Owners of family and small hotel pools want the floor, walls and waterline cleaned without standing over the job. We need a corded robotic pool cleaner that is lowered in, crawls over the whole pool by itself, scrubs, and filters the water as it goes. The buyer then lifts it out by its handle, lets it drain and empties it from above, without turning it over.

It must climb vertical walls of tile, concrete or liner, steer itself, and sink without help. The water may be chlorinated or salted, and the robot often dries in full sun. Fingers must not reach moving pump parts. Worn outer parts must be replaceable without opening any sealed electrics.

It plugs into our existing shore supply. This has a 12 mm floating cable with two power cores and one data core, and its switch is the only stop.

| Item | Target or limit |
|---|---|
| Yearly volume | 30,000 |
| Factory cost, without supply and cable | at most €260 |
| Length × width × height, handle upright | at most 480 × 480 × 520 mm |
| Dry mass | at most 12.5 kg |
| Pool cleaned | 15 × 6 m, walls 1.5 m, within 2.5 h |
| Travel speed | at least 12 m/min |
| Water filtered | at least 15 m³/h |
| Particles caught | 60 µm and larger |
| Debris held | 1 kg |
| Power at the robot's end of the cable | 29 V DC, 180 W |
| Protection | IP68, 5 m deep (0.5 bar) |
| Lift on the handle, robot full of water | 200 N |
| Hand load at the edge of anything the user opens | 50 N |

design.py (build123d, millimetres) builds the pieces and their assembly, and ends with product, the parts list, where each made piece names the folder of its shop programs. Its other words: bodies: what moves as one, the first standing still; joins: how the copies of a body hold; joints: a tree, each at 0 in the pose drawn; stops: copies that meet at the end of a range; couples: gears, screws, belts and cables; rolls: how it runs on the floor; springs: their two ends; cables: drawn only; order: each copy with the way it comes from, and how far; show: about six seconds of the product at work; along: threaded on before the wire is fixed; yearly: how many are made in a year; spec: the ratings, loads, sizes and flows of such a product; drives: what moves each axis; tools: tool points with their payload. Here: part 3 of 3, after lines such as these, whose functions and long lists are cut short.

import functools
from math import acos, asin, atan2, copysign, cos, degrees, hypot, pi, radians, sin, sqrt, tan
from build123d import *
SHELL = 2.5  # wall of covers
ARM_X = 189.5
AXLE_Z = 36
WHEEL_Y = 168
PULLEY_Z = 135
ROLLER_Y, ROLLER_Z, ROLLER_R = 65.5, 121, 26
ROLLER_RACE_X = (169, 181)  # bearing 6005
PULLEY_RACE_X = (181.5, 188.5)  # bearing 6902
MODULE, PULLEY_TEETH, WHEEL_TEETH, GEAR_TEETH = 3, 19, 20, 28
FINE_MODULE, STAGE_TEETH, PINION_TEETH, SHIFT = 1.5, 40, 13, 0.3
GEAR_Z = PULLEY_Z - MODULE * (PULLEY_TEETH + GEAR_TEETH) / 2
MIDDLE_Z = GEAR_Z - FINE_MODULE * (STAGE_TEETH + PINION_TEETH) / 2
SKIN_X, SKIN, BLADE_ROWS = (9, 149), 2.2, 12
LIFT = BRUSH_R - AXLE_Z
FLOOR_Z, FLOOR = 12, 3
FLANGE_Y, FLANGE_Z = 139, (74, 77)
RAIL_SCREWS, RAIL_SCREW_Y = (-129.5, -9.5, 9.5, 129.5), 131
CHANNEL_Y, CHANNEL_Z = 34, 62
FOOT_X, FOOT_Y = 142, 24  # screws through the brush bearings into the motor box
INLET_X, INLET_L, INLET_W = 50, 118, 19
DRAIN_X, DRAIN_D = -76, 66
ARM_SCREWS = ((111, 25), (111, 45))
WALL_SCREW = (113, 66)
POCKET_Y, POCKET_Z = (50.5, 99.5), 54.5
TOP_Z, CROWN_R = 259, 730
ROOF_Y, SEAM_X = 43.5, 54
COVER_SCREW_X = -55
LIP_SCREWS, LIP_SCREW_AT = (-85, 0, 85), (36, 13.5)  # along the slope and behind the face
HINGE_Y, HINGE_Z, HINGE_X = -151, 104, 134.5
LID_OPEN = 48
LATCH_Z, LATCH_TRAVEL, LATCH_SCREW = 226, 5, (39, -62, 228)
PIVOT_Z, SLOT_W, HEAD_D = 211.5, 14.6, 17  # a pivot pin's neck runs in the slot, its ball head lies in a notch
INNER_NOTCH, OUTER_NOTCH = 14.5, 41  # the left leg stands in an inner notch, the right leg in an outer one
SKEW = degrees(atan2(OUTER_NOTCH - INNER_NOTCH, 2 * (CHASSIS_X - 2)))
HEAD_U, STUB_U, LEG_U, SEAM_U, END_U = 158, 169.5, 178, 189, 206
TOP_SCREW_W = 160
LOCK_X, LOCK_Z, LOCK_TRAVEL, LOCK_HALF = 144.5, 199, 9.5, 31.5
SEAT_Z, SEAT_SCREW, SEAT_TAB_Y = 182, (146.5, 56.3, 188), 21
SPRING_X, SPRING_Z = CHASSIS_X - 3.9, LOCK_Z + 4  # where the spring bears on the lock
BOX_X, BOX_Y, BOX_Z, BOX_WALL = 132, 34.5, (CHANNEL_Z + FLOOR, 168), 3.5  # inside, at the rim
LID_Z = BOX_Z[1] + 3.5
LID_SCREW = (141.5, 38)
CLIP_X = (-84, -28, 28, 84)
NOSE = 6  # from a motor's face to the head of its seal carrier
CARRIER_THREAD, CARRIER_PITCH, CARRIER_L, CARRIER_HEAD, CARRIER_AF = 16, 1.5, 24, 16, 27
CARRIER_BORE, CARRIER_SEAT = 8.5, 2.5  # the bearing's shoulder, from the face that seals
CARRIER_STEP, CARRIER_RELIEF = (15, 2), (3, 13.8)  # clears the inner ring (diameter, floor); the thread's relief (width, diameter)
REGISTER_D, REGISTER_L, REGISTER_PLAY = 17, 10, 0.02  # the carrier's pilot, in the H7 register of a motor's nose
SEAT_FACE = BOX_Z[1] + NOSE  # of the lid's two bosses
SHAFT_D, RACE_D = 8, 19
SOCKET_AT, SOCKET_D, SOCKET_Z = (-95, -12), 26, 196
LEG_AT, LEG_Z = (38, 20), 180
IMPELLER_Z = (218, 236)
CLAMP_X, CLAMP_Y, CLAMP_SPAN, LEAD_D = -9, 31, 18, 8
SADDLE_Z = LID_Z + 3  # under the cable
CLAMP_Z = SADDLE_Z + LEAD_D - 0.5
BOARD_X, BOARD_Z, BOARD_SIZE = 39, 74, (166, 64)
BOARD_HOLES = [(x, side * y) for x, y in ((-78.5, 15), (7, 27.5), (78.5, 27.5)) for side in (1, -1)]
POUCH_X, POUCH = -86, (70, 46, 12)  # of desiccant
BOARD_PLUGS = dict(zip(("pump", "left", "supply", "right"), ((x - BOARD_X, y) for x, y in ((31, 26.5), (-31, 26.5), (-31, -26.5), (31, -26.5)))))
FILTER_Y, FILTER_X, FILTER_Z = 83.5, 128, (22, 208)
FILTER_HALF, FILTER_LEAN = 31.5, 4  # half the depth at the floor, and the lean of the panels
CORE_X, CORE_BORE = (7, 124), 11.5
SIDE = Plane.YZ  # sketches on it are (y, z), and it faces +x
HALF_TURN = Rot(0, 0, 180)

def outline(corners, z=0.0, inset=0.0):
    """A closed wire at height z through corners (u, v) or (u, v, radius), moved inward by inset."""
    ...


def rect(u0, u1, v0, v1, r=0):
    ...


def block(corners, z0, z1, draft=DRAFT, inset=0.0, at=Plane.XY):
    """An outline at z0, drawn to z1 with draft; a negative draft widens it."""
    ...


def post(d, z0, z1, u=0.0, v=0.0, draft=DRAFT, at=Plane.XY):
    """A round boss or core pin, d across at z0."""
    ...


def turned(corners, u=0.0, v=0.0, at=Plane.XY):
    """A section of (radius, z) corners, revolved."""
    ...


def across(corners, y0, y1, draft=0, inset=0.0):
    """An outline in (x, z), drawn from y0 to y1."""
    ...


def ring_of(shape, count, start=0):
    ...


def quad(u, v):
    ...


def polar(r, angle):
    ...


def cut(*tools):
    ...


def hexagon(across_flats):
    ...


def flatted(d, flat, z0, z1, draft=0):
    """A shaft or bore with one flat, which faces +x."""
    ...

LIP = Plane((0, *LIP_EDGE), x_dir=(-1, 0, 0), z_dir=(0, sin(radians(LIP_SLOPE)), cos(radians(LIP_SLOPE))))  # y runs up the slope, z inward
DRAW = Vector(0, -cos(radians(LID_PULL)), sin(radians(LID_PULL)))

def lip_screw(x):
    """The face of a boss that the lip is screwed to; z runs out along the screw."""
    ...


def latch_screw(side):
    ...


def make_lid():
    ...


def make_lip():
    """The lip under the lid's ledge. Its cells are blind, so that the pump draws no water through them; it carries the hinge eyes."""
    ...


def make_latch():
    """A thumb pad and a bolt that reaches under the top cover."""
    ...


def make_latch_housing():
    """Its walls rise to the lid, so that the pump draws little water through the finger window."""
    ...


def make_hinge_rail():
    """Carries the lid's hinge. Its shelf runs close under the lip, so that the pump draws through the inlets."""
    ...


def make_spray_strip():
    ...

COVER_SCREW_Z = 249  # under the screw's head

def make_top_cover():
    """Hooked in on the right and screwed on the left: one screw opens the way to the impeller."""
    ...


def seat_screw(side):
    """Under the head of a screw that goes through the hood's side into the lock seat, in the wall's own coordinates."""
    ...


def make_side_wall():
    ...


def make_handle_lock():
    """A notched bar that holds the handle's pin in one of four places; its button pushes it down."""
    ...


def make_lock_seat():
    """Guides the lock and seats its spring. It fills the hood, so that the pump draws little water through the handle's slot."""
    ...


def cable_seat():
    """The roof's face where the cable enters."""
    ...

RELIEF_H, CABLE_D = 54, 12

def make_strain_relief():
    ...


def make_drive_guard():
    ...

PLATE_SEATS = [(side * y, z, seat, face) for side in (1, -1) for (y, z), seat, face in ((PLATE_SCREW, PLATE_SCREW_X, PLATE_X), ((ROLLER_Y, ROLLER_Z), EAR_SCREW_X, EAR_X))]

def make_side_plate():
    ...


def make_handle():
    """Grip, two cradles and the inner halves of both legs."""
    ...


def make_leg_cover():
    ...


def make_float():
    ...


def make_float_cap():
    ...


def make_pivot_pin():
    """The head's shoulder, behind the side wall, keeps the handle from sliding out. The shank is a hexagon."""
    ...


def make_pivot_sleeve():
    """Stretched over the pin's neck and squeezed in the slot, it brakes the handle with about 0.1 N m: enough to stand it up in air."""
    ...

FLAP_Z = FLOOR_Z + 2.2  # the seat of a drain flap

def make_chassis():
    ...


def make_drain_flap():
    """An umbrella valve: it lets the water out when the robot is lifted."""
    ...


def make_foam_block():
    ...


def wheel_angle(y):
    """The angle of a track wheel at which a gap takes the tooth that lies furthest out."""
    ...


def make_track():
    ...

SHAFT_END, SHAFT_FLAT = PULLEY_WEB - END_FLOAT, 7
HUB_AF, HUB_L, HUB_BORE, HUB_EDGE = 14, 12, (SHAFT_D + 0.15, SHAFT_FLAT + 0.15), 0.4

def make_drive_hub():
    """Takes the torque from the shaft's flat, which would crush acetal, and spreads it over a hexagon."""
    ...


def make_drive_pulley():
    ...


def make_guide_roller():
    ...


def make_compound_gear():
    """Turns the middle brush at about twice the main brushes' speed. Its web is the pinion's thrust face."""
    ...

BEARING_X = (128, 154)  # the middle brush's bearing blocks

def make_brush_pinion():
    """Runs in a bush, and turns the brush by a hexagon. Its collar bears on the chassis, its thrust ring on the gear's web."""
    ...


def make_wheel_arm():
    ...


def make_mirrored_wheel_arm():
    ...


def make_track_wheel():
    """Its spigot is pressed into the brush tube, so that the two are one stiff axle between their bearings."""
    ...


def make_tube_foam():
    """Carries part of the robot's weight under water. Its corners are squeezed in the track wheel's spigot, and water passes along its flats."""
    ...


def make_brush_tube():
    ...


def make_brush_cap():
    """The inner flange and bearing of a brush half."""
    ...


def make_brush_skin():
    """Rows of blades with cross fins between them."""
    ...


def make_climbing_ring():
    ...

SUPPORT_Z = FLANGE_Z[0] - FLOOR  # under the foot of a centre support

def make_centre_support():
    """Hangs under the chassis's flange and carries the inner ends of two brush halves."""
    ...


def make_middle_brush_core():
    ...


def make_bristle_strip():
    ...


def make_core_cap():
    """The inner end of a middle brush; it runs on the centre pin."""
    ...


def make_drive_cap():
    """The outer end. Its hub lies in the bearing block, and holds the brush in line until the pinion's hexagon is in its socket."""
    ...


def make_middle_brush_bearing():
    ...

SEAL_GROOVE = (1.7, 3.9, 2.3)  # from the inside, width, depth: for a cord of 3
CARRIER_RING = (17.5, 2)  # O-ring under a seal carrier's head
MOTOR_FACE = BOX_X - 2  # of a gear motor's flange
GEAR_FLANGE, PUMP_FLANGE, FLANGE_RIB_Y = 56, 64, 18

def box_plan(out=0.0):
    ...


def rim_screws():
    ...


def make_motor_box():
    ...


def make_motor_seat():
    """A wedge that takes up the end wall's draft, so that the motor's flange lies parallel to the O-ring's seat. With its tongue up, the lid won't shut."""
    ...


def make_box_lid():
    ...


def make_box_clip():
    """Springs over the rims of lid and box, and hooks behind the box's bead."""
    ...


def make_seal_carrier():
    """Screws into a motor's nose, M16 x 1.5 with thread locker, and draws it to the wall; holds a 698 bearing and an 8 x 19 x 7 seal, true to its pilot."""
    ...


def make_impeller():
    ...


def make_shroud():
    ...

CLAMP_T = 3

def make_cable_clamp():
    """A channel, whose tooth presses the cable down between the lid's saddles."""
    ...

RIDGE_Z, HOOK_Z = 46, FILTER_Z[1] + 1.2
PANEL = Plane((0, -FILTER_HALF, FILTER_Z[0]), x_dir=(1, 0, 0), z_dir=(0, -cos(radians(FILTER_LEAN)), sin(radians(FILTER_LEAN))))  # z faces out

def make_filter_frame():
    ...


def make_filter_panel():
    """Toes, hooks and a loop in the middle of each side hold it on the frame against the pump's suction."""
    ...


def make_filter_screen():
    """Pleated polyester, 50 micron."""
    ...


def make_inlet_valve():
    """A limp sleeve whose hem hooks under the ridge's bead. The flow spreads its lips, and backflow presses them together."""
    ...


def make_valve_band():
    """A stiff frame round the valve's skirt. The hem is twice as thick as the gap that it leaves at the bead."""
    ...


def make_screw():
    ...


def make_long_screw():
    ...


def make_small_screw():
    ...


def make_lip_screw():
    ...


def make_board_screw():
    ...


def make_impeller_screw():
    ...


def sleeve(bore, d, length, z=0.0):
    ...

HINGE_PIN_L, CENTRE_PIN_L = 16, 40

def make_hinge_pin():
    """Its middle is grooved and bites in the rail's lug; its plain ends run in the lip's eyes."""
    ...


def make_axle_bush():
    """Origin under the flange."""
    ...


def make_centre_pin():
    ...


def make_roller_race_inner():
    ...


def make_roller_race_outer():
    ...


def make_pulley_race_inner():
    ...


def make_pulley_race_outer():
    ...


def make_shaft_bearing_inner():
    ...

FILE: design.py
def make_shaft_bearing_outer():
    return sleeve(11.6, RACE_D, 6)


def make_shaft_seal():
    r, out = SHAFT_D / 2, RACE_D / 2
    with BuildPart() as seal:
        add(turned([(r - 0.1, 0.5), (r + 1.2, 0), (out + 0.1, 0), (out + 0.1, 7), (out - 1.5, 7), (out - 1.5, 2), (r + 2, 2), (r + 2.2, 6.5), (r + 1.2, 6.5), (r - 0.3, 5), (r + 0.9, 2)]))
    return seal.part


def make_carrier_ring():
    with BuildPart() as ring:
        Torus(sum(CARRIER_RING) / 2, CARRIER_RING[1] / 2)
    return ring.part


def make_box_ring():
    """An O-ring of 3 mm cord, as it lies in its groove."""
    with BuildPart() as ring:
        path = outline(box_plan(SEAL_GROOVE[0] + SEAL_GROOVE[1] / 2))
        with BuildSketch(Plane(path @ 0, z_dir=path % 0)):
            Circle(1.5)
        sweep(path=path)
    return ring.part


GEAR_MOTOR_L, PUMP_MOTOR_L = 92, 90
TAB_Y, TAB_R = 3, 19
HOLDER_R = 33
NOSE_DEPTH, REGISTER_DEPTH = CARRIER_L - NOSE + 2, REGISTER_L - NOSE + 1
LEAD_IN = 20  # degrees, wherever a seal's lip climbs a shaft


def motor_nose():
    return [post(REGISTER_D, 0, -REGISTER_DEPTH, draft=0), post(CARRIER_THREAD, 0, -NOSE_DEPTH, draft=0), post(SHAFT_D + 0.1, 0, -30, draft=0)]

def make_gear_motor():
    """Origin on the flange's face; the shaft points to +z."""
    half = GEAR_FLANGE / 2
    with BuildPart() as motor:
        add(block(rect(-half, half, -half, half, 6), 0, -5, 0))
        add(turned([(0, -5), (25, -5), (25, -24), (26, -24), (26, -38), (25.5, -38), (25.5, -78), (26, -78), (26, 3 - GEAR_MOTOR_L, 3), (9, 3 - GEAR_MOTOR_L), (9, -GEAR_MOTOR_L), (0, -GEAR_MOTOR_L)]))
        add([block(rect(u - 0.4, u + 0.4, -TAB_R, 4.8 - TAB_R), 4 - GEAR_MOTOR_L, -2 - GEAR_MOTOR_L, 0) for u in (-TAB_Y, TAB_Y)])  # terminals
        cut(*motor_nose())
    return motor.part


def make_gear_motor_shaft():
    """Its end and the flat's step are ramped, and the flat's edges are polished round, so that the seal's lip passes unhurt."""
    end, r, flat = SHAFT_END - MOTOR_FACE, SHAFT_D / 2, SHAFT_FLAT - SHAFT_D / 2
    run = 1 / tan(radians(LEAD_IN))
    with BuildPart() as shaft:
        add(turned([(0, -30), (r, -30), (r, end - 0.6 * run), (r - 0.6, end), (0, end)]))
        cut(across([(flat, end), (flat, end - HUB_L), (r, end - HUB_L - (r - flat) * run), (r, end)], -r, r))
    return shaft.part


def make_pump_motor():
    half = PUMP_FLANGE / 2
    with BuildPart() as motor:
        add(block(rect(-half, half, -half, half, 10), 0, -5, 0))
        add(turned([(0, -5), (31.5, -5), (31.5, 4 - PUMP_MOTOR_L, 2), (12, 4 - PUMP_MOTOR_L), (12, -PUMP_MOTOR_L), (0, -PUMP_MOTOR_L)]))
        add(ring_of(block(rect(14, HOLDER_R, -5, 5), 5 - PUMP_MOTOR_L, -PUMP_MOTOR_L, 0), 2))  # brush holders; the first has both terminals
        cut(*motor_nose())
    return motor.part


PUMP_SHAFT_L = IMPELLER_Z[1] - 3 - BOX_Z[1]


def make_pump_shaft():
    step = IMPELLER_Z[0] - 1 - BOX_Z[1]
    with BuildPart() as shaft:
        add([turned([(0, -30), (SHAFT_D / 2, -30), (SHAFT_D / 2, step - 1 / tan(radians(LEAD_IN))), (3, step), (0, step)]), flatted(6, 5, step, PUMP_SHAFT_L)])
        chamfer(shaft.edges().group_by(Axis.Z)[-1], 0.3)
        cut(post(3, PUMP_SHAFT_L, PUMP_SHAFT_L - 10, draft=0))
    return shaft.part


BOARD_T, BOARD_R = 1.6, 2
PLUG_KINDS = {"supply": (3, 3.96, 1.7), "pump": (2, 3.96, 1.7), "left": (2, 2.5, 1), "right": (2, 2.5, 1)}  # ways, pitch and hole of JST VH and XH


def make_control_board():
    with BuildPart() as board:
        with BuildSketch():
            RectangleRounded(*BOARD_SIZE, BOARD_R)
            with Locations(*BOARD_HOLES):
                Circle(1.6, mode=Mode.SUBTRACT)
            for name, (ways, pitch, hole) in PLUG_KINDS.items():
                with Locations(BOARD_PLUGS[name]), GridLocations(pitch, 0, ways, 1):
                    Circle(hole / 2, mode=Mode.SUBTRACT)
        extrude(amount=BOARD_T)
    return board.part


PLUG_H = {3.96: 16.5, 2.5: 9.8}  # mated, by pitch


def latching_plug(name):
    """JST VH: a keyed header with its latching plug."""
    ways, pitch, _ = PLUG_KINDS[name]
    with BuildPart() as plug:
        add(block(rect(-ways * pitch / 2, ways * pitch / 2, -4.5, 4), 0, PLUG_H[pitch], 0))
        add(block(rect(-2, 2, -6, -4.5), 5, 14, 0))
    return plug.part


def make_lead_plug():
    return latching_plug("pump")


def make_supply_plug():
    return latching_plug("supply")


def make_drive_plug():
    """JST XH: a shrouded header with its keyed plug."""
    with BuildPart() as plug:
        add([block(rect(-3.7, 3.7, -3.4, 2.35), 0, 7, 0), block(rect(-3.6, 3.6, -2.4, 1.7), 7, PLUG_H[2.5], 0)])
    return plug.part


def make_desiccant():
    with BuildPart() as pouch:
        Box(*POUCH, align=(Align.CENTER, Align.CENTER, Align.MIN))
        fillet(pouch.edges(), 4)
    return pouch.part


SOCKET_H, SHANK_L, PLUG_TAIL = SOCKET_Z - SEAT_FACE, 11, 11
POLES = [polar(3.6, 60 + 120 * k) for k in range(3)]  # plus, minus and data


def make_receptacle():
    """Its shank, M16 x 1.5, goes through the lid; its barrel, M26 x 2, takes the plug's nut."""
    r = CARRIER_THREAD / 2
    with BuildPart() as socket:
        add(block(hexagon(28), 0, 4, 0))
        add(turned([(0, -SHANK_L), (r - 0.8, -SHANK_L), (r, 0.8 - SHANK_L), (r, 1), (SOCKET_D / 2, 1), (SOCKET_D / 2, SOCKET_H), (9.5, SOCKET_H), (9.3, 4), (0, 4)]))
        add([post(2.4, 4, 12, x, y, 0) for x, y in POLES])
        add(block(rect(6.6, 10, -1.2, 1.2), 4, SOCKET_H - 7, 0))  # key
    return socket.part


def make_receptacle_nut():
    with BuildPart() as nut:
        add(block(hexagon(22), 0, -4, 0))
        Hole(CARRIER_THREAD / 2)
    return nut.part


def make_cable_nut():
    with BuildPart() as nut:
        add(block([(*c, 1.5) for c in hexagon(SOCKET_D + 5.5)], -12, 6.5, 0))
        cut(post(SOCKET_D, -12, 4, draft=0), post(12, 4, 6.5, draft=0))
    return nut.part


def make_cable_plug():
    """Moulded onto the cable's end; its grommet seals on the socket's rim, and its keyway lets it in one way only."""
    rim = SOCKET_H
    with BuildPart() as plug:
        add(turned([(0, 4), (8, 4), (8, rim - 6), (9.5, rim - 4), (9.7, rim), (12, rim), (12, rim + 5.2), (5.8, rim + 5.2), (5, rim + PLUG_TAIL), (0, rim + PLUG_TAIL)]))
        cut(*(post(2.4, 4, 12.5, x, y, 0) for x, y in POLES), block(rect(6.4, 10, -1.35, 1.35), 4, rim - 6.5, 0))
    return plug.part


def make_lock_spring():
    return sleeve(5.6, 7, SPRING_Z - SEAT_Z)


LATCH_SPRING = (-95, -81)


def make_latch_spring():
    return sleeve(4, 5, LATCH_SPRING[1] - LATCH_SPRING[0])


SWIVEL_R, SWIVEL_L, BALL_R = 16, 130, 24


def make_swivel_housing():
    with BuildPart() as housing:
        add(turned([(0, 0), (7, 0), (9, 4), (SWIVEL_R, 6, 3), (SWIVEL_R, 22), (14, 24), (14, 96, 2), (10, 100), (5.1, 100), (5.1, 60), (0, 60)]))
    return housing.part


def make_swivel_rotor():
    with BuildPart() as rotor:
        add(turned([(0, 60.1), (5, 60.1), (5, 100.1), (11, 100.1), (11, 116, 2), (7, 120), (6, SWIVEL_L), (0, SWIVEL_L)]))
    return rotor.part


def make_cable_float():
    with BuildPart() as ball:
        Sphere(BALL_R)
        Cylinder(CABLE_D / 2, 2 * BALL_R, mode=Mode.SUBTRACT)
    return ball.part


# ---------------------------------------------------------------- places

SIDES = (Location(), HALF_TURN)  # right, then left; or front, then rear
STANCE, DOWN = Pos(0, 0, LIFT), Rot(180, 0, 0)
HANDLE = Pos(0, (INNER_NOTCH + OUTER_NOTCH) / 2, PIVOT_Z) * Rot(0, 0, SKEW)
SWIVEL = Plane((-422, -191, SWIVEL_R - LIFT), z_dir=(-0.2, -1, 0))
BALL = Plane(SWIVEL.from_local_coords((0, 0, SWIVEL_L + 50)) + Vector(0, 0, BALL_R - SWIVEL_R), z_dir=SWIVEL.z_dir)


def on_side(y=0.0, z=0.0, x=0.0, angle=0.0):
    return Location(SIDE) * Pos(y, z, x) * Rot(0, 0, angle)


def on_board(plug):
    """Where a socket stands; its latch faces the middle of the box."""
    x, y = BOARD_PLUGS[plug]
    return Pos(BOARD_X + x, y, BOARD_Z + BOARD_T) * Rot(0, 0, 180 * (y < 0))


def meshed(driver_angle, driver_teeth, follower_teeth):
    """The angle of a gear that lies straight below its driver."""
    return 90 + 180 / follower_teeth - (driver_angle + 90) * driver_teeth / follower_teeth


def tube_angle(y):
    """Of the places in which the tube's keys fit the wheel, the one that leaves two rows of blades astride the floor."""
    step = 360 / BLADE_ROWS
    return min((wheel_angle(y) + k * 360 / WHEEL_TEETH for k in range(WHEEL_TEETH)), key=lambda a: abs(a % step - step / 2))


PULLEY_ANGLE = 90 + 180 / PULLEY_TEETH
GEAR_ANGLE = meshed(PULLEY_ANGLE, PULLEY_TEETH, GEAR_TEETH)
PINION_ANGLE = meshed(GEAR_ANGLE, STAGE_TEETH, PINION_TEETH)

if __name__ == "__main__":
    plates = [side * on_side() for side in SIDES]
    wheels = [side * on_side(y, AXLE_Z, 0, wheel_angle(y)) for side in SIDES for y in (-WHEEL_Y, WHEEL_Y)]
    brushes = [side * on_side(y, AXLE_Z, 0, tube_angle(y)) for side in SIDES for y in (-WHEEL_Y, WHEEL_Y)]
    rollers = [side * on_side(y, ROLLER_Z) for side in SIDES for y in (-ROLLER_Y, ROLLER_Y)]
    pulleys = [side * on_side(0, PULLEY_Z, 0, PULLEY_ANGLE) for side in SIDES]
    middles = [side * on_side(0, MIDDLE_Z, 0, PINION_ANGLE) for side in SIDES]
    carriers = [*(side * on_side(0, PULLEY_Z, MOTOR_FACE + NOSE) for side in SIDES), Pos(0, 0, SEAT_FACE)]
    filters = [side * Pos(0, -FILTER_Y) for side in SIDES]
    panels = [place * face * Location(PANEL) for place in filters for face in SIDES]
    ends = [HANDLE * side for side in SIDES]
    socket = Pos(*SOCKET_AT, SEAT_FACE)

    def copies(make, places):
        piece = make()
        return [STANCE * place * piece for place in places]

    assembly = Compound(children=[
        STANCE * make_chassis(),  # Chassis-1
        *copies(make_drain_flap, [side * Pos(DRAIN_X, -FILTER_Y, FLAP_Z) for side in SIDES]),  # Drain flap
        *copies(make_side_wall, plates),  # Side wall
        *copies(make_handle_lock, plates),  # Handle lock
        *copies(make_lock_seat, plates),  # Lock seat
        *copies(make_lock_spring, [side * Pos(SPRING_X, 0, SEAT_Z) for side in SIDES]),  # Lock spring
        STANCE * make_top_cover(),  # Top cover-1
        STANCE * Location(cable_seat()) * make_strain_relief(),  # Strain relief-1
        *copies(make_lid, SIDES),  # Lid
        *copies(make_lip, [side * Location(LIP) for side in SIDES]),  # Lip
        *copies(make_latch, [side * Pos(0, 0, LATCH_Z) for side in SIDES]),  # Latch
        *copies(make_latch_housing, SIDES),  # Latch housing
        *copies(make_latch_spring, [side * Pos(0, LATCH_SPRING[1], LATCH_Z + 2.5) * Rot(90, 0, 0) for side in SIDES]),  # Latch spring
        *copies(make_hinge_rail, SIDES),  # Hinge rail
        *copies(make_hinge_pin, [side * on_side(HINGE_Y, HINGE_Z, x) for side in SIDES for x in (HINGE_X, -HINGE_X)]),  # Hinge pin
        *copies(make_spray_strip, SIDES),  # Spray strip
        *copies(make_centre_support, [side * on_side() for side in SIDES[::-1]]),  # Centre support
        *copies(make_drive_guard, plates),  # Drive guard
        *copies(make_side_plate, plates),  # Side plate
        *copies(make_mirrored_wheel_arm, plates),  # Mirrored wheel arm
        *copies(make_wheel_arm, plates),  # Wheel arm
        *copies(make_foam_block, [side * on_side(way * sum(POCKET_Y) / 2) for side in SIDES for way in (-1, 1)]),  # Foam block
        *copies(make_track, plates),  # Track
        *copies(make_drive_hub, [place * Pos(0, 0, SHAFT_END - HUB_L) for place in pulleys]),  # Drive hub
        *copies(make_drive_pulley, pulleys),  # Drive pulley
        *copies(make_pulley_race_inner, [place * Pos(0, 0, PULLEY_RACE_X[0]) for place in pulleys]),  # Pulley race inner
        *copies(make_pulley_race_outer, [place * Pos(0, 0, PULLEY_RACE_X[0]) for place in pulleys]),  # Pulley race outer
        *copies(make_guide_roller, rollers),  # Guide roller
        *copies(make_roller_race_inner, [place * Pos(0, 0, ROLLER_RACE_X[0]) for place in rollers]),  # Roller race inner
        *copies(make_roller_race_outer, [place * Pos(0, 0, ROLLER_RACE_X[0]) for place in rollers]),  # Roller race outer
        *copies(make_compound_gear, [side * on_side(0, GEAR_Z, 0, GEAR_ANGLE) for side in SIDES]),  # Compound gear
        *copies(make_brush_pinion, middles),  # Brush pinion
        *copies(make_middle_brush_core, middles),  # Middle brush core
        *copies(make_bristle_strip, [place * Rot(0, 0, 90 * k) for place in middles for k in range(4)]),  # Bristle strip
        *copies(make_core_cap, [place * Pos(0, 0, CORE_X[0]) * DOWN for place in middles]),  # Core cap
        *copies(make_drive_cap, [place * Pos(0, 0, CORE_X[1]) for place in middles]),  # Drive cap
        *copies(make_middle_brush_bearing, plates),  # Middle brush bearing
        STANCE * on_side(0, MIDDLE_Z, -CENTRE_PIN_L / 2) * make_centre_pin(),  # Centre pin-1
        *copies(make_track_wheel, wheels),  # Track wheel
        *copies(make_tube_foam, wheels),  # Tube foam
        *copies(make_axle_bush, [*(place * Pos(0, 0, ARM_X) * DOWN for place in wheels), *(place * Pos(0, 0, BEARING_X[1]) for place in middles)]),  # Axle bush
        *copies(make_brush_tube, brushes),  # Brush tube
        *copies(make_brush_cap, brushes),  # Brush cap
        *copies(make_brush_skin, brushes),  # Brush skin
        *copies(make_climbing_ring, brushes),  # Climbing ring
        STANCE * HANDLE * make_handle(),  # Handle-1
        *copies(make_leg_cover, ends),  # Leg cover
        *copies(make_float, ends),  # Float
        *copies(make_float_cap, ends),  # Float cap
        *copies(make_pivot_pin, [end * on_side() for end in ends]),  # Pivot pin
        *copies(make_pivot_sleeve, [end * on_side() for end in ends]),  # Pivot sleeve
        *copies(make_filter_frame, filters),  # Filter frame
        *copies(make_inlet_valve, [place * Pos(INLET_X, 0, RIDGE_Z) for place in filters]),  # Inlet valve
        *copies(make_valve_band, [place * Pos(INLET_X, 0, RIDGE_Z) for place in filters]),  # Valve band
        *copies(make_filter_panel, panels),  # Filter panel
        *copies(make_filter_screen, panels),  # Filter screen
        STANCE * make_motor_box(),  # Motor box-1
        STANCE * make_box_lid(),  # Box lid-1
        STANCE * Pos(0, 0, BOX_Z[1] - SEAL_GROOVE[2] / 2) * make_box_ring(),  # Box O-ring-1
        *copies(make_box_clip, [side * Pos(x, 0) for side in SIDES for x in CLIP_X]),  # Box clip
        *copies(make_motor_seat, [side * on_side(0, PULLEY_Z, MOTOR_FACE) for side in SIDES]),  # Motor seat
        *copies(make_gear_motor, [side * on_side(0, PULLEY_Z, MOTOR_FACE) for side in SIDES]),  # Gear motor
        *copies(make_gear_motor_shaft, [place * Pos(0, 0, MOTOR_FACE) for place in pulleys]),  # Gear motor shaft
        STANCE * Pos(0, 0, BOX_Z[1]) * make_pump_motor(),  # Pump motor-1
        STANCE * Pos(0, 0, BOX_Z[1]) * make_pump_shaft(),  # Pump shaft-1
        *copies(make_seal_carrier, carriers),  # Seal carrier
        *copies(make_carrier_ring, [place * Pos(0, 0, -0.8) for place in (*carriers, socket)]),  # Carrier O-ring
        *copies(make_shaft_bearing_inner, [place * Pos(0, 0, CARRIER_SEAT) for place in carriers]),  # Shaft bearing inner
        *copies(make_shaft_bearing_outer, [place * Pos(0, 0, CARRIER_SEAT) for place in carriers]),  # Shaft bearing outer
        *copies(make_shaft_seal, [place * Pos(0, 0, 8.8) for place in carriers]),  # Shaft seal
        STANCE * make_impeller(),  # Impeller-1
        STANCE * Pos(0, 0, IMPELLER_Z[1]) * make_impeller_screw(),  # Impeller screw-1
        STANCE * make_shroud(),  # Shroud-1
        STANCE * Pos(CLAMP_X, CLAMP_Y, CLAMP_Z) * make_cable_clamp(),  # Cable clamp-1
        STANCE * socket * make_receptacle(),  # Receptacle-1
        STANCE * Pos(*SOCKET_AT, BOX_Z[1]) * make_receptacle_nut(),  # Receptacle nut-1
        STANCE * socket * make_cable_plug(),  # Cable plug-1
        STANCE * Pos(*SOCKET_AT, SOCKET_Z) * make_cable_nut(),  # Cable nut-1
        STANCE * Pos(BOARD_X, 0, BOARD_Z) * make_control_board(),  # Control board-1
        STANCE * on_board("pump") * make_lead_plug(),  # Lead plug-1
        STANCE * on_board("supply") * make_supply_plug(),  # Supply plug-1
        *copies(make_drive_plug, [on_board(side) for side in ("right", "left")]),  # Drive plug
        STANCE * Pos(POUCH_X, 0, BOX_Z[0] + BOX_WALL) * make_desiccant(),  # Desiccant-1
        STANCE * Location(SWIVEL) * make_swivel_housing(),  # Swivel housing-1
        STANCE * Location(SWIVEL) * make_swivel_rotor(),  # Swivel rotor-1
        STANCE * Location(BALL) * make_cable_float(),  # Cable float-1
        *copies(make_screw, [side * on_side(y, z, x) for side in SIDES for y, z, x, _ in PLATE_SEATS]),  # Plate screw
        *copies(make_screw, [side * on_side(way * y, z, ARM_X + 2.8) for side in SIDES for way in (-1, 1) for y, z in ARM_SCREWS]),  # Arm screw
        *copies(make_screw, [side * on_side(way * WALL_SCREW[0], WALL_SCREW[1], 171.5) for side in SIDES for way in (-1, 1)]),  # Wall screw
        *copies(make_screw, [end * on_side(0, w, SEAM_U + SHELL) for end in ends for w in (TOP_SCREW_W, 0)]),  # Handle screw
        *copies(make_screw, [Pos(x, y, LID_Z) for x, y in quad(*LID_SCREW)]),  # Box screw
        STANCE * Pos(COVER_SCREW_X, 0, COVER_SCREW_Z) * make_screw(),  # Cover screw-1
        *copies(make_long_screw, [side * Pos(x, -RAIL_SCREW_Y, SUPPORT_Z if abs(x) < 20 else FLANGE_Z[0]) * DOWN for side in SIDES for x in RAIL_SCREWS]),  # Rail screw
        *copies(make_long_screw, [Pos(x, y, CHANNEL_Z - FLOOR) * DOWN for x, y in quad(FOOT_X, FOOT_Y)]),  # Foot screw
        *copies(make_lip_screw, [side * Location(lip_screw(x).offset(2.8)) for side in SIDES for x in LIP_SCREWS]),  # Lip screw
        *copies(make_small_screw, [side * Location(latch_screw(way).offset(SHELL)) for side in SIDES for way in (1, -1)]),  # Latch screw
        *copies(make_small_screw, [plate * Location(seat_screw(way)) for plate in plates for way in (-1, 1)]),  # Seat screw
        *copies(make_small_screw, [Pos(x, y, LEG_Z + 2.2) for x, y in quad(*LEG_AT)]),  # Shroud screw
        *copies(make_lip_screw, [Pos(CLAMP_X, CLAMP_Y + way * CLAMP_SPAN / 2, CLAMP_Z + CLAMP_T) for way in (-1, 1)]),  # Clamp screw
        *copies(make_lip_screw, [Pos(x, y, LID_Z) for x, y in rim_screws()]),  # Rim screw
        *copies(make_board_screw, [Pos(BOARD_X + x, y, BOARD_Z + BOARD_T) for x, y in BOARD_HOLES]),  # Board screw
    ])


# ---------------------------------------------------------------- the product

GREY, BLUE, CREAM, WHITE, BLACK, RED = "#7189a0 plastic", "#5b84e4 plastic", "#ece8d6 plastic", "#f1f1ee plastic", "#17181a plastic", "#c0281e plastic"
LEFT_RIGHT, FRONT_REAR = ("right", "left"), ("front", "rear")
CORNERS = ("right front", "right rear", "left rear", "left front")
X, Y, Z = (1, 0, 0), (0, 1, 0), (0, 0, 1)
HANDLE_SWING = (-104.6, 82.9)


def made(material, finish, *names, **words):
    return {name: {"folder": name.lower().replace(" ", "_"), "material": material, "finish": finish, **words} for name in names}


def bought(what, material, finish, *names, **words):
    return {name: {"bought": what, "material": material, "finish": finish, **words} for name in names}


def screws(size, *names):
    return {name: {"bought": size, "material": "stainless steel 316", "finish": "stainless steel"} for name in names}


def of(name, *numbers):
    return [f"{name}-{n}" for n in numbers]


def each(k, name, count):
    """The copies of a piece that belong to side or end k, where each has count of them."""
    return of(name, *range(k * count + 1, (k + 1) * count + 1))


def no(k, *names):
    return [f"{name}-{k + 1}" for name in names]


def turn(k, v):
    """A direction of the right side or the front, on side or end k."""
    return [-v[0], -v[1], v[2]] if k else list(v)


def spot(at, k=0):
    """Where a point of the robot lies as it stands on the floor."""
    x, y, z = at
    return turn(k, (x, y, z + LIFT))


def put(copies, way=None, travel=30):
    return {"put": copies} if way is None else {"put": copies, "from": list(way), "travel": travel}


def thread(male, d, pitch, z0, z1):
    return {"male": male, "d": d, "pitch": pitch, "from": [0, 0, z0], "to": [0, 0, z1]}


GEAR_MOTOR = "planetary gear motor 52 mm, 24 V 20 W, two stages 49:1, 75 rpm, 2.5 N m"
PUMP_MOTOR = "brushed DC pump motor 63 mm, 24 V 100 W, 2800 rpm, 0.27 N m"
# The motors are made to order, with a square flange and a threaded nose whose register runs true to the shaft. Their heat leaves through the brass carriers and the box's walls.
NOSE_THREAD = [thread(False, CARRIER_THREAD, CARRIER_PITCH, -REGISTER_DEPTH, -NOSE_DEPTH)]
ALONG_HANDLE = (*polar(1, SKEW), 0)

pieces = {
    **made("ABS", CREAM, "Chassis", "Shroud"),
    **made("ASA", GREY, "Side wall", "Top cover", "Side plate", "Hinge rail", "Handle", "Leg cover"),
    **made("ASA", BLUE, "Lid", "Lip", "Latch housing", "Float", "Float cap"),
    **made("PC", "clear", "Drive guard", "Spray strip"),
    **made("acetal (POM)", GREY, "Latch", "Handle lock", "Lock seat", "Pivot pin", "Centre support"),
    **made("acetal (POM)", WHITE, "Drive pulley", "Guide roller", "Track wheel", "Core cap", "Drive cap", "Middle brush bearing", "Box clip"),
    **made("HDPE", WHITE, "Brush cap"),  # runs on the acetal pin of a centre support
    **made("acetal (POM)", CREAM, "Wheel arm", "Mirrored wheel arm", "Brush pinion", "Compound gear"),
    **made("PP-GF30", "#e8cf1e plastic", "Cable clamp"),
    **made("ABS", WHITE, "Brush tube", "Middle brush core", "Valve band"),
    **made("TPU", "#b4b9a4 plastic", "Track"),
    **made("TPE", "#b9bdc3 plastic", "Brush skin", "Bristle strip"),
    **made("TPU", BLACK, "Strain relief"),
    **made("foam", "#e9e7e4 plastic", "Climbing ring", "Foam block", "Tube foam"),  # PVA, expanded polystyrene and extruded polystyrene
    **made("rubber EPDM", "black rubber", "Drain flap"),
    **made("rubber EPDM", "#566878 plastic", "Pivot sleeve"),
    **made("silicone", WHITE, "Inlet valve"),
    **made("PP", CREAM, "Filter frame"),
    **made("ABS", BLACK, "Filter panel"),
    **made("PP-GF30", BLACK, "Motor box", "Box lid", "Motor seat"),
    **made("PA6-GF30", BLACK, "Impeller"),
    **made("brass C360", "brass", "Seal carrier", threads=[thread(True, CARRIER_THREAD, CARRIER_PITCH, -REGISTER_L - CARRIER_RELIEF[0], -CARRIER_L)]),
    **made("sintered stainless steel", "stainless steel", "Drive hub"),
    **made("FR4", "#1d6b3a plastic", "Control board"),
    **made("stainless steel 304", "stainless steel", "Lock spring", "Latch spring"),
    **bought("pleated polyester filter medium, 50 micron, 242 x 154 x 6", "PET", WHITE, "Filter screen", grams=45),
    **bought(GEAR_MOTOR, "steel and zinc", "zinc steel", "Gear motor", grams=780, threads=NOSE_THREAD),
    **bought(GEAR_MOTOR, "stainless steel 316", "stainless steel", "Gear motor shaft", grams=29),
    **bought(PUMP_MOTOR, "steel", "blackened steel", "Pump motor", grams=1150, threads=NOSE_THREAD),
    **bought(PUMP_MOTOR, "stainless steel 316", "stainless steel", "Pump shaft", grams=34, threads=[thread(False, 3, 0.5, PUMP_SHAFT_L, PUMP_SHAFT_L - 10)]),
    "Shaft bearing inner": {"bought": "BEARING 698"},
    "Shaft bearing outer": {"bought": "BEARING 698"},
    **bought("acetal ball bearing 6005, 25 x 47 x 12, 316 balls", "acetal (POM)", CREAM, "Roller race inner", "Roller race outer", grams=13),
    **bought("acetal ball bearing 6902, 15 x 28 x 7, 316 balls", "acetal (POM)", GREY, "Pulley race inner", "Pulley race outer", grams=3),
    **bought("flanged plain bush 16 x 18 x 12, flange 24, plastic", "filled pa6 with solid lubricant", "dark grey plastic", "Axle bush", grams=1.22),
    **bought("rotary shaft seal 8 x 19 x 7, twin lip, NBR, stainless spring", "rubber NBR", "black rubber", "Shaft seal", grams=4),
    **bought("ORING 17.5x2", "rubber NBR", "black rubber", "Carrier O-ring"),
    **bought("O-ring 210 x 3, NBR 70", "rubber NBR", "black rubber", "Box O-ring", grams=6),
    **bought("three-pole keyed bulkhead receptacle, IP68, 30 V 10 A", "PA6", BLACK, "Receptacle", grams=14,
             threads=[thread(True, CARRIER_THREAD, CARRIER_PITCH, 0, -SHANK_L), thread(True, SOCKET_D, 2, SOCKET_H, 5)]),
    **bought("gland lock nut M16 x 1.5", "PA6", BLACK, "Receptacle nut", grams=1, threads=[thread(False, CARRIER_THREAD, CARRIER_PITCH, 0, -4)]),
    **bought("coupling nut M26 x 2 of a sealed cable plug", "PA6", CREAM, "Cable nut", grams=7, threads=[thread(False, SOCKET_D, 2, -12, 4)]),
    **bought("three-pole keyed cable plug with grommet, 30 V 10 A", "rubber EPDM", "black rubber", "Cable plug", grams=12),
    **bought("JST VH two-way header with plug, 10 A", "PA6", WHITE, "Lead plug", grams=1.5),  # only the headers are soldered; the plugs pull off
    **bought("JST VH three-way header with plug, 10 A", "PA6", WHITE, "Supply plug", grams=2.2),
    **bought("JST XH two-way header with plug, 3 A", "PA6", WHITE, "Drive plug", grams=0.5),
    **bought("silica gel desiccant 30 g in a non-woven pouch", "fabric", "#c49a62 paint", "Desiccant", grams=30),
    **bought("sealed three-way cable swivel (slip ring), 30 V 10 A, IP68", "acetal (POM)", WHITE, "Swivel housing", grams=85),
    **bought("sealed three-way cable swivel (slip ring), 30 V 10 A, IP68", "acetal (POM)", WHITE, "Swivel rotor", grams=25),
    **bought("ball float 48 mm for a 12 mm cable", "foam", BLUE, "Cable float", grams=12),
    **bought("grooved pin ISO 8742 4 x 16, centre grooves, A4", "stainless steel 316", "stainless steel", "Hinge pin", grams=1.6),
    **screws("ISO2338 6x40", "Centre pin"),
    **screws("ISO7045 M3x10", "Impeller screw"),
    **screws("TAPPING 4.2x13", "Plate screw", "Arm screw", "Wall screw", "Handle screw", "Box screw", "Cover screw"),
    **screws("TAPPING 4.2x19", "Rail screw", "Foot screw"),
    **screws("TAPPING 3.5x13", "Lip screw", "Clamp screw", "Rim screw"),
    **screws("TAPPING 3.5x9.5", "Latch screw", "Seat screw", "Shroud screw"),
    **screws("TAPPING 2.9x8", "Board screw"),
}

bodies = {
    "chassis": ["Chassis-1"],
    "impeller": ["Impeller-1", "Impeller screw-1", "Pump shaft-1", "Shaft bearing inner-3"],
    "handle": ["Handle-1", *of("Handle screw", 1, 2, 3, 4), *(copy for k in (0, 1) for copy in no(k, "Leg cover", "Float", "Float cap", "Pivot pin", "Pivot sleeve"))],
    "swivel": ["Swivel rotor-1"],
}
joints = [
    {"name": "impeller", "type": "hinge", "on": "chassis", "moves": "impeller", "at": spot((0, 0, IMPELLER_Z[0])), "axis": Z},
    # Under water the floats hold the handle up; in air the pivot sleeves keep it upright within about 8 degrees, and past that it lies on a lid.
    # With its lock pressed, each pin also slides to any of four notches: up to 15 degrees of diagonal either way.
    {"name": "handle", "type": "hinge", "on": "chassis", "moves": "handle", "at": spot(HANDLE.position), "axis": ALONG_HANDLE, "range": HANDLE_SWING, "holds_by": "load"},
    {"name": "swivel", "type": "hinge", "on": "chassis", "moves": "swivel", "at": spot(SWIVEL.origin), "axis": list(SWIVEL.z_dir)},
]
joins = [["Desiccant-1", "Motor box-1", "press"]]
joins += [[clip, "Motor box-1", "snap"] for clip in of("Box clip", *range(1, 9))]
PLUGS = ["Lead plug-1", "Supply plug-1", *of("Drive plug", 1, 2)]
joins += [[plug, "Control board-1", "solder"] for plug in PLUGS]
couples, springs, stops = [], [], [{"joint": "handle", "at": end, "between": ["Handle-1", lid]} for end, lid in zip(HANDLE_SWING, ("Lid-2", "Lid-1"))]

for k in range(3):
    joins += [[*no(k, "Shaft bearing outer", "Seal carrier"), "press"], [*no(k, "Shaft seal", "Seal carrier"), "press"]]

for k, side in enumerate(LEFT_RIGHT):
    drive, gear, middle, lock = (f"{side} {what}" for what in ("drive", "gear", "middle brush", "lock"))
    bodies[drive] = no(k, "Drive pulley", "Drive hub", "Gear motor shaft", "Pulley race outer", "Shaft bearing inner")
    bodies[gear] = no(k, "Compound gear")
    bodies[middle] = no(k, "Brush pinion", "Middle brush core", "Core cap", "Drive cap") + each(k, "Bristle strip", 4)
    bodies[lock] = no(k, "Handle lock")
    joints += [{"name": name, "type": "hinge", "on": "chassis", "moves": name, "at": spot((x, 0, z), k), "axis": X} for name, x, z in ((drive, SHAFT_END, PULLEY_Z), (gear, SHAFT_END, GEAR_Z), (middle, FOOT_X, MIDDLE_Z))]
    joints.append({"name": lock, "type": "slide", "on": "chassis", "moves": lock, "at": spot((LOCK_X, 0, PIVOT_Z), k), "axis": (0, 0, -1), "range": [0, LOCK_TRAVEL]})
    stops += [{"joint": lock, "at": at, "between": no(k, "Handle lock", other)} for at, other in ((0, "Side wall"), (LOCK_TRAVEL, "Lock seat"))]
    springs.append({"copy": f"Lock spring-{k + 1}", "from": ["chassis", spot((SPRING_X, 0, SEAT_Z), k)], "to": [lock, spot((SPRING_X, 0, SPRING_Z), k)]})
    couples += [{"follows": gear, "drive": drive, "ratio": -PULLEY_TEETH / GEAR_TEETH, "between": no(k, "Compound gear", "Drive pulley")},
                {"follows": middle, "drive": gear, "ratio": -STAGE_TEETH / PINION_TEETH, "between": no(k, "Brush pinion", "Compound gear")}]
    joins += [[*no(k, a, b), how] for a, b, how in (("Pulley race outer", "Drive pulley", "press"), ("Pulley race inner", "Drive guard", "press"), ("Float cap", "Float", "weld"))]
    joins += [[*no(k, a, b), "press"] for a, b in (("Core cap", "Middle brush core"), ("Drive cap", "Middle brush core"), ("Pivot sleeve", "Pivot pin"))]
    joins += [[bush, seat, "press"] for bush, seat in zip([*each(k, "Axle bush", 2), f"Axle bush-{k + 5}"], no(k, "Mirrored wheel arm", "Wheel arm", "Middle brush bearing"))]
    joins += [[foam, "Chassis-1", "press"] for foam in each(k, "Foam block", 2)]

for k, corner in enumerate(CORNERS):
    side, way, brush, roller = k // 2, (-1, 1)[k % 2], f"{corner} brush", f"{corner} roller"
    bodies[brush] = no(k, "Track wheel", "Tube foam", "Brush tube", "Brush cap", "Brush skin", "Climbing ring")
    bodies[roller] = no(k, "Guide roller", "Roller race outer")
    joints += [{"name": name, "type": "hinge", "on": "chassis", "moves": name, "at": spot((SHAFT_END, way * y, z), side), "axis": X} for name, y, z in ((brush, WHEEL_Y, AXLE_Z), (roller, ROLLER_Y, ROLLER_Z))]
    belt = {"drive": f"{LEFT_RIGHT[side]} drive", "belt": f"Track-{side + 1}"}
    couples += [{"follows": brush, "between": [f"Track wheel-{k + 1}", f"Drive pulley-{side + 1}"], **belt},
                {"follows": roller, "between": [f"Guide roller-{k + 1}", f"Drive pulley-{side + 1}"], "crossed": True, **belt}]  # an idler on the track's back
    joins += [[*no(k, a, b), "press"] for a, b in (("Track wheel", "Brush tube"), ("Tube foam", "Track wheel"), ("Brush skin", "Brush tube"), ("Climbing ring", "Brush skin"), ("Roller race outer", "Guide roller"))]
    joins += [[f"Roller race inner-{k + 1}", "Chassis-1", "press"], [*no(k, "Filter screen", "Filter panel"), "glue"], [f"Filter panel-{k + 1}", f"Filter frame-{side + 1}", "snap"],
              [f"Hinge pin-{k + 1}", f"Hinge rail-{side + 1}", "press"], [*no(k, "Brush cap", "Brush tube"), "snap"]]

for k, end in enumerate(FRONT_REAR):
    lid, latch, basket = (f"{end} {what}" for what in ("lid", "latch", "filter"))
    bodies[lid] = no(k, "Lid", "Lip", "Latch housing", "Latch spring") + each(k, "Lip screw", 3) + each(k, "Latch screw", 2)
    bodies[latch] = no(k, "Latch")
    bodies[basket] = no(k, "Filter frame", "Inlet valve", "Valve band") + each(k, "Filter panel", 2) + each(k, "Filter screen", 2)
    joints += [
        {"name": lid, "type": "hinge", "on": "chassis", "moves": lid, "at": spot((0, HINGE_Y, HINGE_Z), k), "axis": turn(k, X), "range": [0, LID_OPEN], "after": {latch: LATCH_TRAVEL}, "holds_by": "hand"},
        {"name": latch, "type": "slide", "on": lid, "moves": latch, "at": spot((0, -64, LATCH_Z), k), "axis": turn(k, (0, -1, 0)), "range": [0, LATCH_TRAVEL]},
        # A filter stands on its rests; under suction it lifts by 2.8 at most, against the latch housing of the shut lid
        {"name": basket, "type": "slide", "on": "chassis", "moves": basket, "at": spot((0, -FILTER_Y, 50), k), "axis": Z, "range": [0, 240], "comes_out": True, "holds_by": "hand",
         "after": {latch: LATCH_TRAVEL, lid: LID_OPEN, "handle": (-45, 45)[k]}},
    ]
    stops += [{"joint": lid, "at": 0, "between": [f"Lid-{k + 1}", "Top cover-1"]}, {"joint": lid, "at": LID_OPEN, "between": no(k, "Lip", "Spray strip")},
              *({"joint": latch, "at": at, "between": no(k, "Latch", "Latch housing")} for at in (0, LATCH_TRAVEL)), {"joint": basket, "at": 0, "between": [f"Filter frame-{k + 1}", "Chassis-1"]}]
    springs.append({"copy": f"Latch spring-{k + 1}", "from": [lid, spot((0, LATCH_SPRING[0], LATCH_Z + 2.5), k)], "to": [latch, spot((0, LATCH_SPRING[1], LATCH_Z + 2.5), k)]})
    joins += [[*no(k, "Inlet valve", "Filter frame"), "snap"], [*no(k, "Valve band", "Inlet valve"), "snap"], [f"Drain flap-{k + 1}", "Chassis-1", "snap"]]


def group(name, *steps):
    return {"group": name, "steps": list(steps)}


def carrier_steps(k, out):
    """A seal carrier is filled on the bench, then screwed over its shaft into the motor's nose."""
    return [put(no(k, "Carrier O-ring"), out, 70),
            group(f"carrier {k + 1}", put(no(k, "Seal carrier")), put(no(k, "Shaft bearing inner", "Shaft bearing outer"), out), put(no(k, "Shaft seal"), out)),
            put([f"@carrier {k + 1}"], out, 80)]


BELOW = (0, 0, -1)
order = [
    put(["Chassis-1"]),
    put(of("Drain flap", 1, 2), BELOW),
    group("motor unit",
          put(["Motor box-1"]),
          group("board", put(["Control board-1"]), put(PLUGS, Z)),
          put(["@board", "Desiccant-1"], Z, 120),
          put(of("Board screw", *range(1, 7)) + of("Motor seat", 1, 2), Z, 120),
          *({"put": no(k, "Gear motor", "Gear motor shaft"), "path": [turn(k, (-48, 0, 0)), [0, 0, 80]]} for k in (0, 1)),
          *(step for k in (0, 1) for step in carrier_steps(k, turn(k, X))),
          put(["Box O-ring-1"], Z),
          group("pump", put(["Box lid-1"]), put(["Carrier O-ring-4"], Z), put(["Receptacle-1"], Z), put(["Receptacle nut-1"], BELOW),
                put(["Pump motor-1", "Pump shaft-1"], BELOW, 80), *carrier_steps(2, Z)),
          put(["@pump"], Z, 110),  # its two leads are plugged in first, while it lies beside the box
          put(of("Box screw", 1, 2, 3, 4) + of("Rim screw", *range(1, len(rim_screws()) + 1)), Z),
          *(put(each(k, "Box clip", 4), turn(k, Y)) for k in (0, 1)),
          put(["Cable plug-1", "Cable clamp-1"], Z, 40),
          put(["Cable nut-1", *of("Clamp screw", 1, 2)], Z, 40),
          put(["Shroud-1"], Z, 70),
          put([*of("Shroud screw", 1, 2, 3, 4), "Impeller-1"], Z, 80),
          put(["Impeller screw-1"], Z)),
    put(["@motor unit"], Z, 130),
    *(group(f"middle half {k + 1}", put(no(k, "Middle brush core")), put(each(k, "Bristle strip", 4), turn(k, X), 130),
            put(no(k, "Drive cap"), turn(k, X)), put(no(k, "Core cap"), turn(k, (-1, 0, 0)))) for k in (0, 1)),
    *(group(f"block {k + 1}", put(no(k, "Middle brush bearing")), put([f"Axle bush-{k + 5}"], turn(k, X))) for k in (0, 1)),
    group("middle brush", put(["Centre pin-1"]), *(put([f"@{what} {k + 1}"], turn(k, X)) for what in ("middle half", "block") for k in (0, 1))),
    put(["@middle brush"], BELOW, 70),
    put(of("Foot screw", 1, 2, 3, 4), BELOW, 70),
    *(step for k in (0, 1) for step in (put(no(k, "Side wall"), turn(k, X), 150), put(each(k, "Wall screw", 2), turn(k, X)))),
]
order.append(group("handle", put(["Handle-1"]), *(step for k in (0, 1) for step in (
    group(f"float {k + 1}", put(no(k, "Float")), put(no(k, "Float cap"), turn(k, ALONG_HANDLE))),
    put([f"@float {k + 1}"], turn(k, ALONG_HANDLE), 140), put(no(k, "Leg cover"), turn(k, ALONG_HANDLE)), put([f"Handle screw-{2 * k + 1}"], turn(k, ALONG_HANDLE))))))
order.append(put(["@handle"], Z, 140))
for k in (0, 1):
    from_the_bay = [turn(k, (-28, 0, 0)), [0, 180, 0]]
    order += [
        group(f"pivot {k + 1}", put(no(k, "Pivot pin")), put(no(k, "Pivot sleeve"), turn(k, ALONG_HANDLE), 40)),
        {"put": [f"@pivot {k + 1}"], "path": [[-62 * v for v in turn(k, ALONG_HANDLE)], [0, 150, 0]]},
        put([f"Handle screw-{2 * k + 2}"], turn(k, ALONG_HANDLE)),
        {"put": no(k, "Handle lock"), "path": [[0, 0, -LOCK_TRAVEL], *from_the_bay]},
        group(f"seat {k + 1}", put(no(k, "Lock seat")), put(no(k, "Lock spring"), turn(k, X))),
        {"put": [f"@seat {k + 1}"], "path": from_the_bay},
        *(put([screw], turn(k, (0, way, 0))) for screw, way in zip(each(k, "Seat screw", 2), (-1, 1))),
    ]
order += [
    {"put": ["Strain relief-1"], "path": [list(-21 * cable_seat().x_dir), [0, 0, 40]]},
    {"put": ["Top cover-1"], "turn": {"at": spot((SEAM_X, 0, TOP_Z - 2)), "axis": Y, "angle": 9}, "path": [[-10, 0, 0], [0, 0, 40], [0, 120, 0]]},
    put(["Cover screw-1"], Z),
]
for k in (0, 1):
    ahead = turn(k, (0, -1, 0))
    order += [
        *(group(f"panel {n + 1}", put(no(n, "Filter panel")), put(no(n, "Filter screen"), turn((k + n) % 2, tuple(-PANEL.z_dir)), 40)) for n in (2 * k, 2 * k + 1)),
        group(f"filter {k + 1}", put(no(k, "Filter frame")), *({"put": no(k, name), "path": [[0, 0, up], [0, 70, 0]]} for name, up in (("Inlet valve", 20), ("Valve band", 56))),
              *({"put": [f"@panel {2 * k + n + 1}"], "turn": {"at": spot((0, way * FILTER_HALF - FILTER_Y, FILTER_Z[0]), k), "axis": turn(k, (-way, 0, 0)), "angle": 5},
                 "path": [[0, 0, 3.5], turn(k, (0, 50 * way, 0))]} for n, way in enumerate((-1, 1)))),
        {"put": [f"@filter {k + 1}"], "path": [turn(k, (0, -0.1, 0)), [0, 0, 70], turn(k, (0, -150, 0))]},
        group(f"lid {k + 1}", put(no(k, "Lid")), put(no(k, "Lip"), turn(k, tuple(-DRAW)), 120), put(each(k, "Lip screw", 3), turn(k, tuple(-DRAW))),
              group(f"latch {k + 1}", put(no(k, "Latch housing")), put(no(k, "Latch"), Z), put(no(k, "Latch spring"), Z)),
              put([f"@latch {k + 1}"], turn(k, tuple(-DRAW)), 120), put(each(k, "Latch screw", 2), turn(k, tuple(-DRAW))),
              put(no(k, "Hinge rail"), turn(k, Y), 80), *({"put": [f"Hinge pin-{2 * k + n + 1}"], "path": [turn(k, ((-20, 20)[n], 0, 0)), turn(k, (0, 80, 0))]} for n in (0, 1)),
              put(no(k, "Spray strip"), BELOW)),
        put([f"@lid {k + 1}"], ahead, 130),
        put(no(k, "Centre support"), BELOW, 70),
        put(each(k, "Rail screw", 4), BELOW, 70),
    ]
for k in (0, 1):
    out, inward = turn(k, X), turn(k, (-1, 0, 0))
    for n in (2 * k, 2 * k + 1):
        order += [
            group(f"skin {n + 1}", put(no(n, "Brush skin")), put(no(n, "Climbing ring"), out, 60)),
            group(f"wheel {n + 1}", put(no(n, "Track wheel")), put(no(n, "Tube foam"), inward, 70)),
            group(f"brush {n + 1}", put(no(n, "Brush tube")), put([f"@skin {n + 1}"], inward, 150), put(no(n, "Brush cap"), inward), put([f"@wheel {n + 1}"], out, 120)),
            put([f"@brush {n + 1}"], out, 200),
            group(f"roller {n + 1}", put(no(n, "Guide roller")), put(no(n, "Roller race inner", "Roller race outer"), out)),
            put([f"@roller {n + 1}"], out, 50),
        ]
    order += [
        put(no(k, "Brush pinion"), out, 90),
        put(no(k, "Compound gear"), out, 50),
        put(no(k, "Drive hub"), out),
        group(f"pulley {k + 1}", put(no(k, "Drive pulley")), put(no(k, "Pulley race inner", "Pulley race outer"), out)),
        put([f"@pulley {k + 1}"], out, 50),
        {"put": no(k, "Track"), "in_place": "wound"},  # stretched over the flanges
        *(group(f"arm {n + 1}", put(no(k, arm)), put(no(n, "Axle bush"), inward)) for n, arm in enumerate(("Mirrored wheel arm", "Wheel arm"), 2 * k)),
        put([f"@arm {2 * k + 1}", f"@arm {2 * k + 2}", *each(k, "Foam block", 2)], out, 50),
        put(each(k, "Arm screw", 4), out),
        put(no(k, "Drive guard"), out, 50),
        put(no(k, "Side plate"), out),
        put(each(k, "Plate screw", 4), out),
    ]
order += [put(["Swivel housing-1", "Swivel rotor-1"], Z), put(["Cable float-1"], Z)]


def cable(d, finish, *points):
    return {"d": d, "finish": finish, "through": [["chassis", spot(at), list(way)] for at, way in points]}


def lead(plug, terminals, arrival, *points):
    """The cores from a plug on the board to their terminals: 1.5 mm2 from a VH plug, 0.33 mm2 from an XH. Each point has a heading, and the way in which the cores lie side by side."""
    ways, pitch, _ = PLUG_KINDS[plug]
    d, colours, cores = 2.2 if pitch > 3 else 1.5, (RED, BLACK, WHITE) if plug == "supply" else (BLACK, RED), []
    for n, (colour, terminal) in enumerate(zip(colours, terminals)):
        aside = n - (ways - 1) / 2
        run = [(Vector(at) + Vector(beside).normalized() * (aside * (d + 0.2)), way) for at, way, beside in points]
        cores.append(cable(d, colour, ((on_board(plug) * Pos(aside * pitch, 0, PLUG_H[pitch])).position, Z), *run, (terminal, arrival)))
    return cores


def motor_tabs(k):
    return [turn(k, (MOTOR_FACE - GEAR_MOTOR_L, y, PULLEY_Z - TAB_R)) for y in (-TAB_Y, TAB_Y)]


# Supply: 29 V DC, 6 A, from the shore unit (180 W, left out), whose switch cuts all drives and which trips on a short. A third core carries commands and reports (LIN).
# Floating cable > swivel > strain relief > clamp > keyed plug and receptacle > "supply" lead > board: fuse 10 A, thermal cut-off 98 C, 29 V rail,
# 12 V rail (30 mA: gate driver, LIN), 3.3 V rail (20 mA).
# Right and left gear motor: 24 V by PWM, 1.2 A rated, 3 A limit, each from its DRV8874 bridge by the "right" and "left" lead. The bridges report their current,
# and the controller backs a blocked drive off. Stalled, a drive takes 38 W (3 A in 4 ohm).
# Pump motor: 24 V by PWM, 4.2 A, from a MOSFET with a gate driver, a freewheeling diode and a shunt, by the "pump" lead; a comparator limits it to 7.8 A.
# The controller shortens the pump's pulses so that all three motors together stay within 170 W: 94 W for the pump with both drives blocked.
# Controller, gyro with tilt sensor, and a thermistor are on the board. There are no brakes, encoders or fans.
# Water: 15 m3/h wanted, to be tested, through two inlets > valves > filter frames > screens > motor bay > impeller > grille.
SEAT, CABLE_BLUE = cable_seat(), "#3f78c0 plastic"
SLEEVE = (((-393, -71, 23), (-0.3, -1, -0.2)), ((-404, -106, 17), (-0.25, -1, -0.15)))
cables = [
    cable(CABLE_D, CABLE_BLUE, (SEAT.origin, SEAT.z_dir), (SEAT.from_local_coords((0, 0, RELIEF_H - 8)), SEAT.z_dir), ((26, 5, 328), (-1, 0.3, -0.15)), ((-36, 30, 301), (-1, 0.38, -0.52)),
          ((-120, 60, 256), (-1, 0.35, -0.56)), ((-204, 88, 204), (-1, 0.1, -0.72)), ((-287, 70, 133), (-1, -0.5, -0.95)), ((-356, 8, 58), (-0.6, -0.85, -0.65)), SLEEVE[0]),
    cable(CABLE_D, "black rubber", *SLEEVE),
    cable(LEAD_D, "black rubber", SLEEVE[1], (SWIVEL.origin, SWIVEL.z_dir)),
    cable(LEAD_D, "black rubber", (SWIVEL.from_local_coords((0, 0, SWIVEL_L)), SWIVEL.z_dir), (BALL.from_local_coords((0, 0, -BALL_R)), BALL.z_dir)),
    cable(CABLE_D, CABLE_BLUE, (BALL.from_local_coords((0, 0, -BALL_R)), BALL.z_dir), (BALL.from_local_coords((0, 0, BALL_R + 20)), BALL.z_dir)),  # 18 m in all
    cable(LEAD_D, CABLE_BLUE, (SEAT.origin, -SEAT.z_dir), (SEAT.from_local_coords((0, 0, -14)), -SEAT.z_dir), ((62, 22, 199), (-0.25, 0.55, -0.8)), ((28, CLAMP_Y + 1, SADDLE_Z + 5), (-1, 0, -0.05)),
          ((CLAMP_X, CLAMP_Y, SADDLE_Z + LEAD_D / 2), (-1, 0, 0)), ((-40, CLAMP_Y + 1, SADDLE_Z + 6), (-1, 0, 0.2)), ((-69, 31, 207), (-0.06, -0.06, 1)), ((-82, 9.5, 233), (-0.52, -0.85, 0)),
          ((*SOCKET_AT, SOCKET_Z + PLUG_TAIL), BELOW)),
    # The leads to the lid are about 190 long, so that it can lie beside the box; their slack folds into the well and over the left motor's shoulder
    *lead("supply", [(SOCKET_AT[0], SOCKET_AT[1] - 2 + y, SEAT_FACE - SHANK_L) for y in (-2.4, 0, 2.4)], (1, 0, 0.25), ((-31.5, -29, 135), Z, (-1, 0, 0)), ((-48, -28, 158), (-1, 0, 0), BELOW),
          ((-104, -28, 158.5), (-1, 0, 0), BELOW), ((-120, -22, 159), Y, (-0.7, 0, -0.7))),
    *lead("pump", [(HOLDER_R, y, BOX_Z[1] - PUMP_MOTOR_L + 2.5) for y in (-1.2, 1.2)], (-1, 0, 0), ((34, 29, 145), Z, X), ((35, 21, 158), (0, -1, 0), X), ((35.5, 13, 145), BELOW, X),
          ((36, 13, 106), BELOW, X), ((46, 5, 88), (0.1, -0.4, -1), (1, 1, 0))),
    *lead("right", motor_tabs(0)[::-1], Z, ((34, -20, 98), (0.3, 1, 0.3), (-1, 0, 0))),
    *lead("left", motor_tabs(1)[::-1], Z, ((-34, 20, 98), (-0.3, -1, 0.3), X)),
]

TURNS = 360 / 60  # degrees a second for each rpm
product = {
    "name": "Robotic pool cleaner",
    "yearly": 30000,
    "pieces": pieces,
    "bodies": bodies,
    "joins": joins,
    "joints": joints,
    "stops": stops,
    "couples": couples,
    "springs": springs,
    "drives": [*({"joint": f"{side} drive", "by": no(k, "Gear motor", "Gear motor shaft"), "rated": 2.5, "peak": 6, "speed": 75 * TURNS, "brake": False} for k, side in enumerate(LEFT_RIGHT)),
               {"joint": "impeller", "by": ["Pump motor-1", "Pump shaft-1"], "rated": 0.27, "peak": 0.5, "speed": 2800 * TURNS, "brake": False}],
    "rolls": {"along": [0, -1, 0], "wheels": [[f"{corner} brush", f"Climbing ring-{k + 1}"] for k, corner in enumerate(CORNERS)], "driven_by": "right front brush"},
    "tools": [{"on": f"Filter frame-{k + 1}", "at": spot((0, -FILTER_Y, 60), k), "payload_kg": 0.5} for k in (0, 1)],  # debris
    "cables": cables,
    "order": order,
    "show": [
        {"move": {"right drive": 360, "left drive": 360, "impeller": 1440}, "seconds": 1.6, "steady": True},
        {"move": {"right drive": 0, "left drive": 0, "impeller": 2880}, "seconds": 1.6, "steady": True},
        {"move": {"handle": -45, "front latch": LATCH_TRAVEL}, "seconds": 0.8},
        {"move": {"front lid": LID_OPEN}, "seconds": 0.7},
        {"move": {"front filter": 150}, "seconds": 0.8},
        {"move": {"front filter": 0}, "seconds": 0.5},
        {"move": {"front lid": 0}, "seconds": 0.5},
        {"move": {"handle": 0, "front latch": 0}, "seconds": 0.5},
    ],
    "spec": {
        "grams": 11000,  # dry; an estimate
        "volts": 29,
        "watts": 180,
        "ip": 68,
        "loads": [{"on": "Handle-1", "newtons": 200, "way": Z, "at": spot((HANDLE * Pos(0, 0, 182)).position)},  # lifted out full of water
                  {"joint": "right drive", "newton_metres": 6},  # stalled
                  {"joint": "front lid", "newtons": 50},
                  {"in": "Motor box-1", "bar": 0.5}],  # 5 m of water, which presses from outside
    },
}
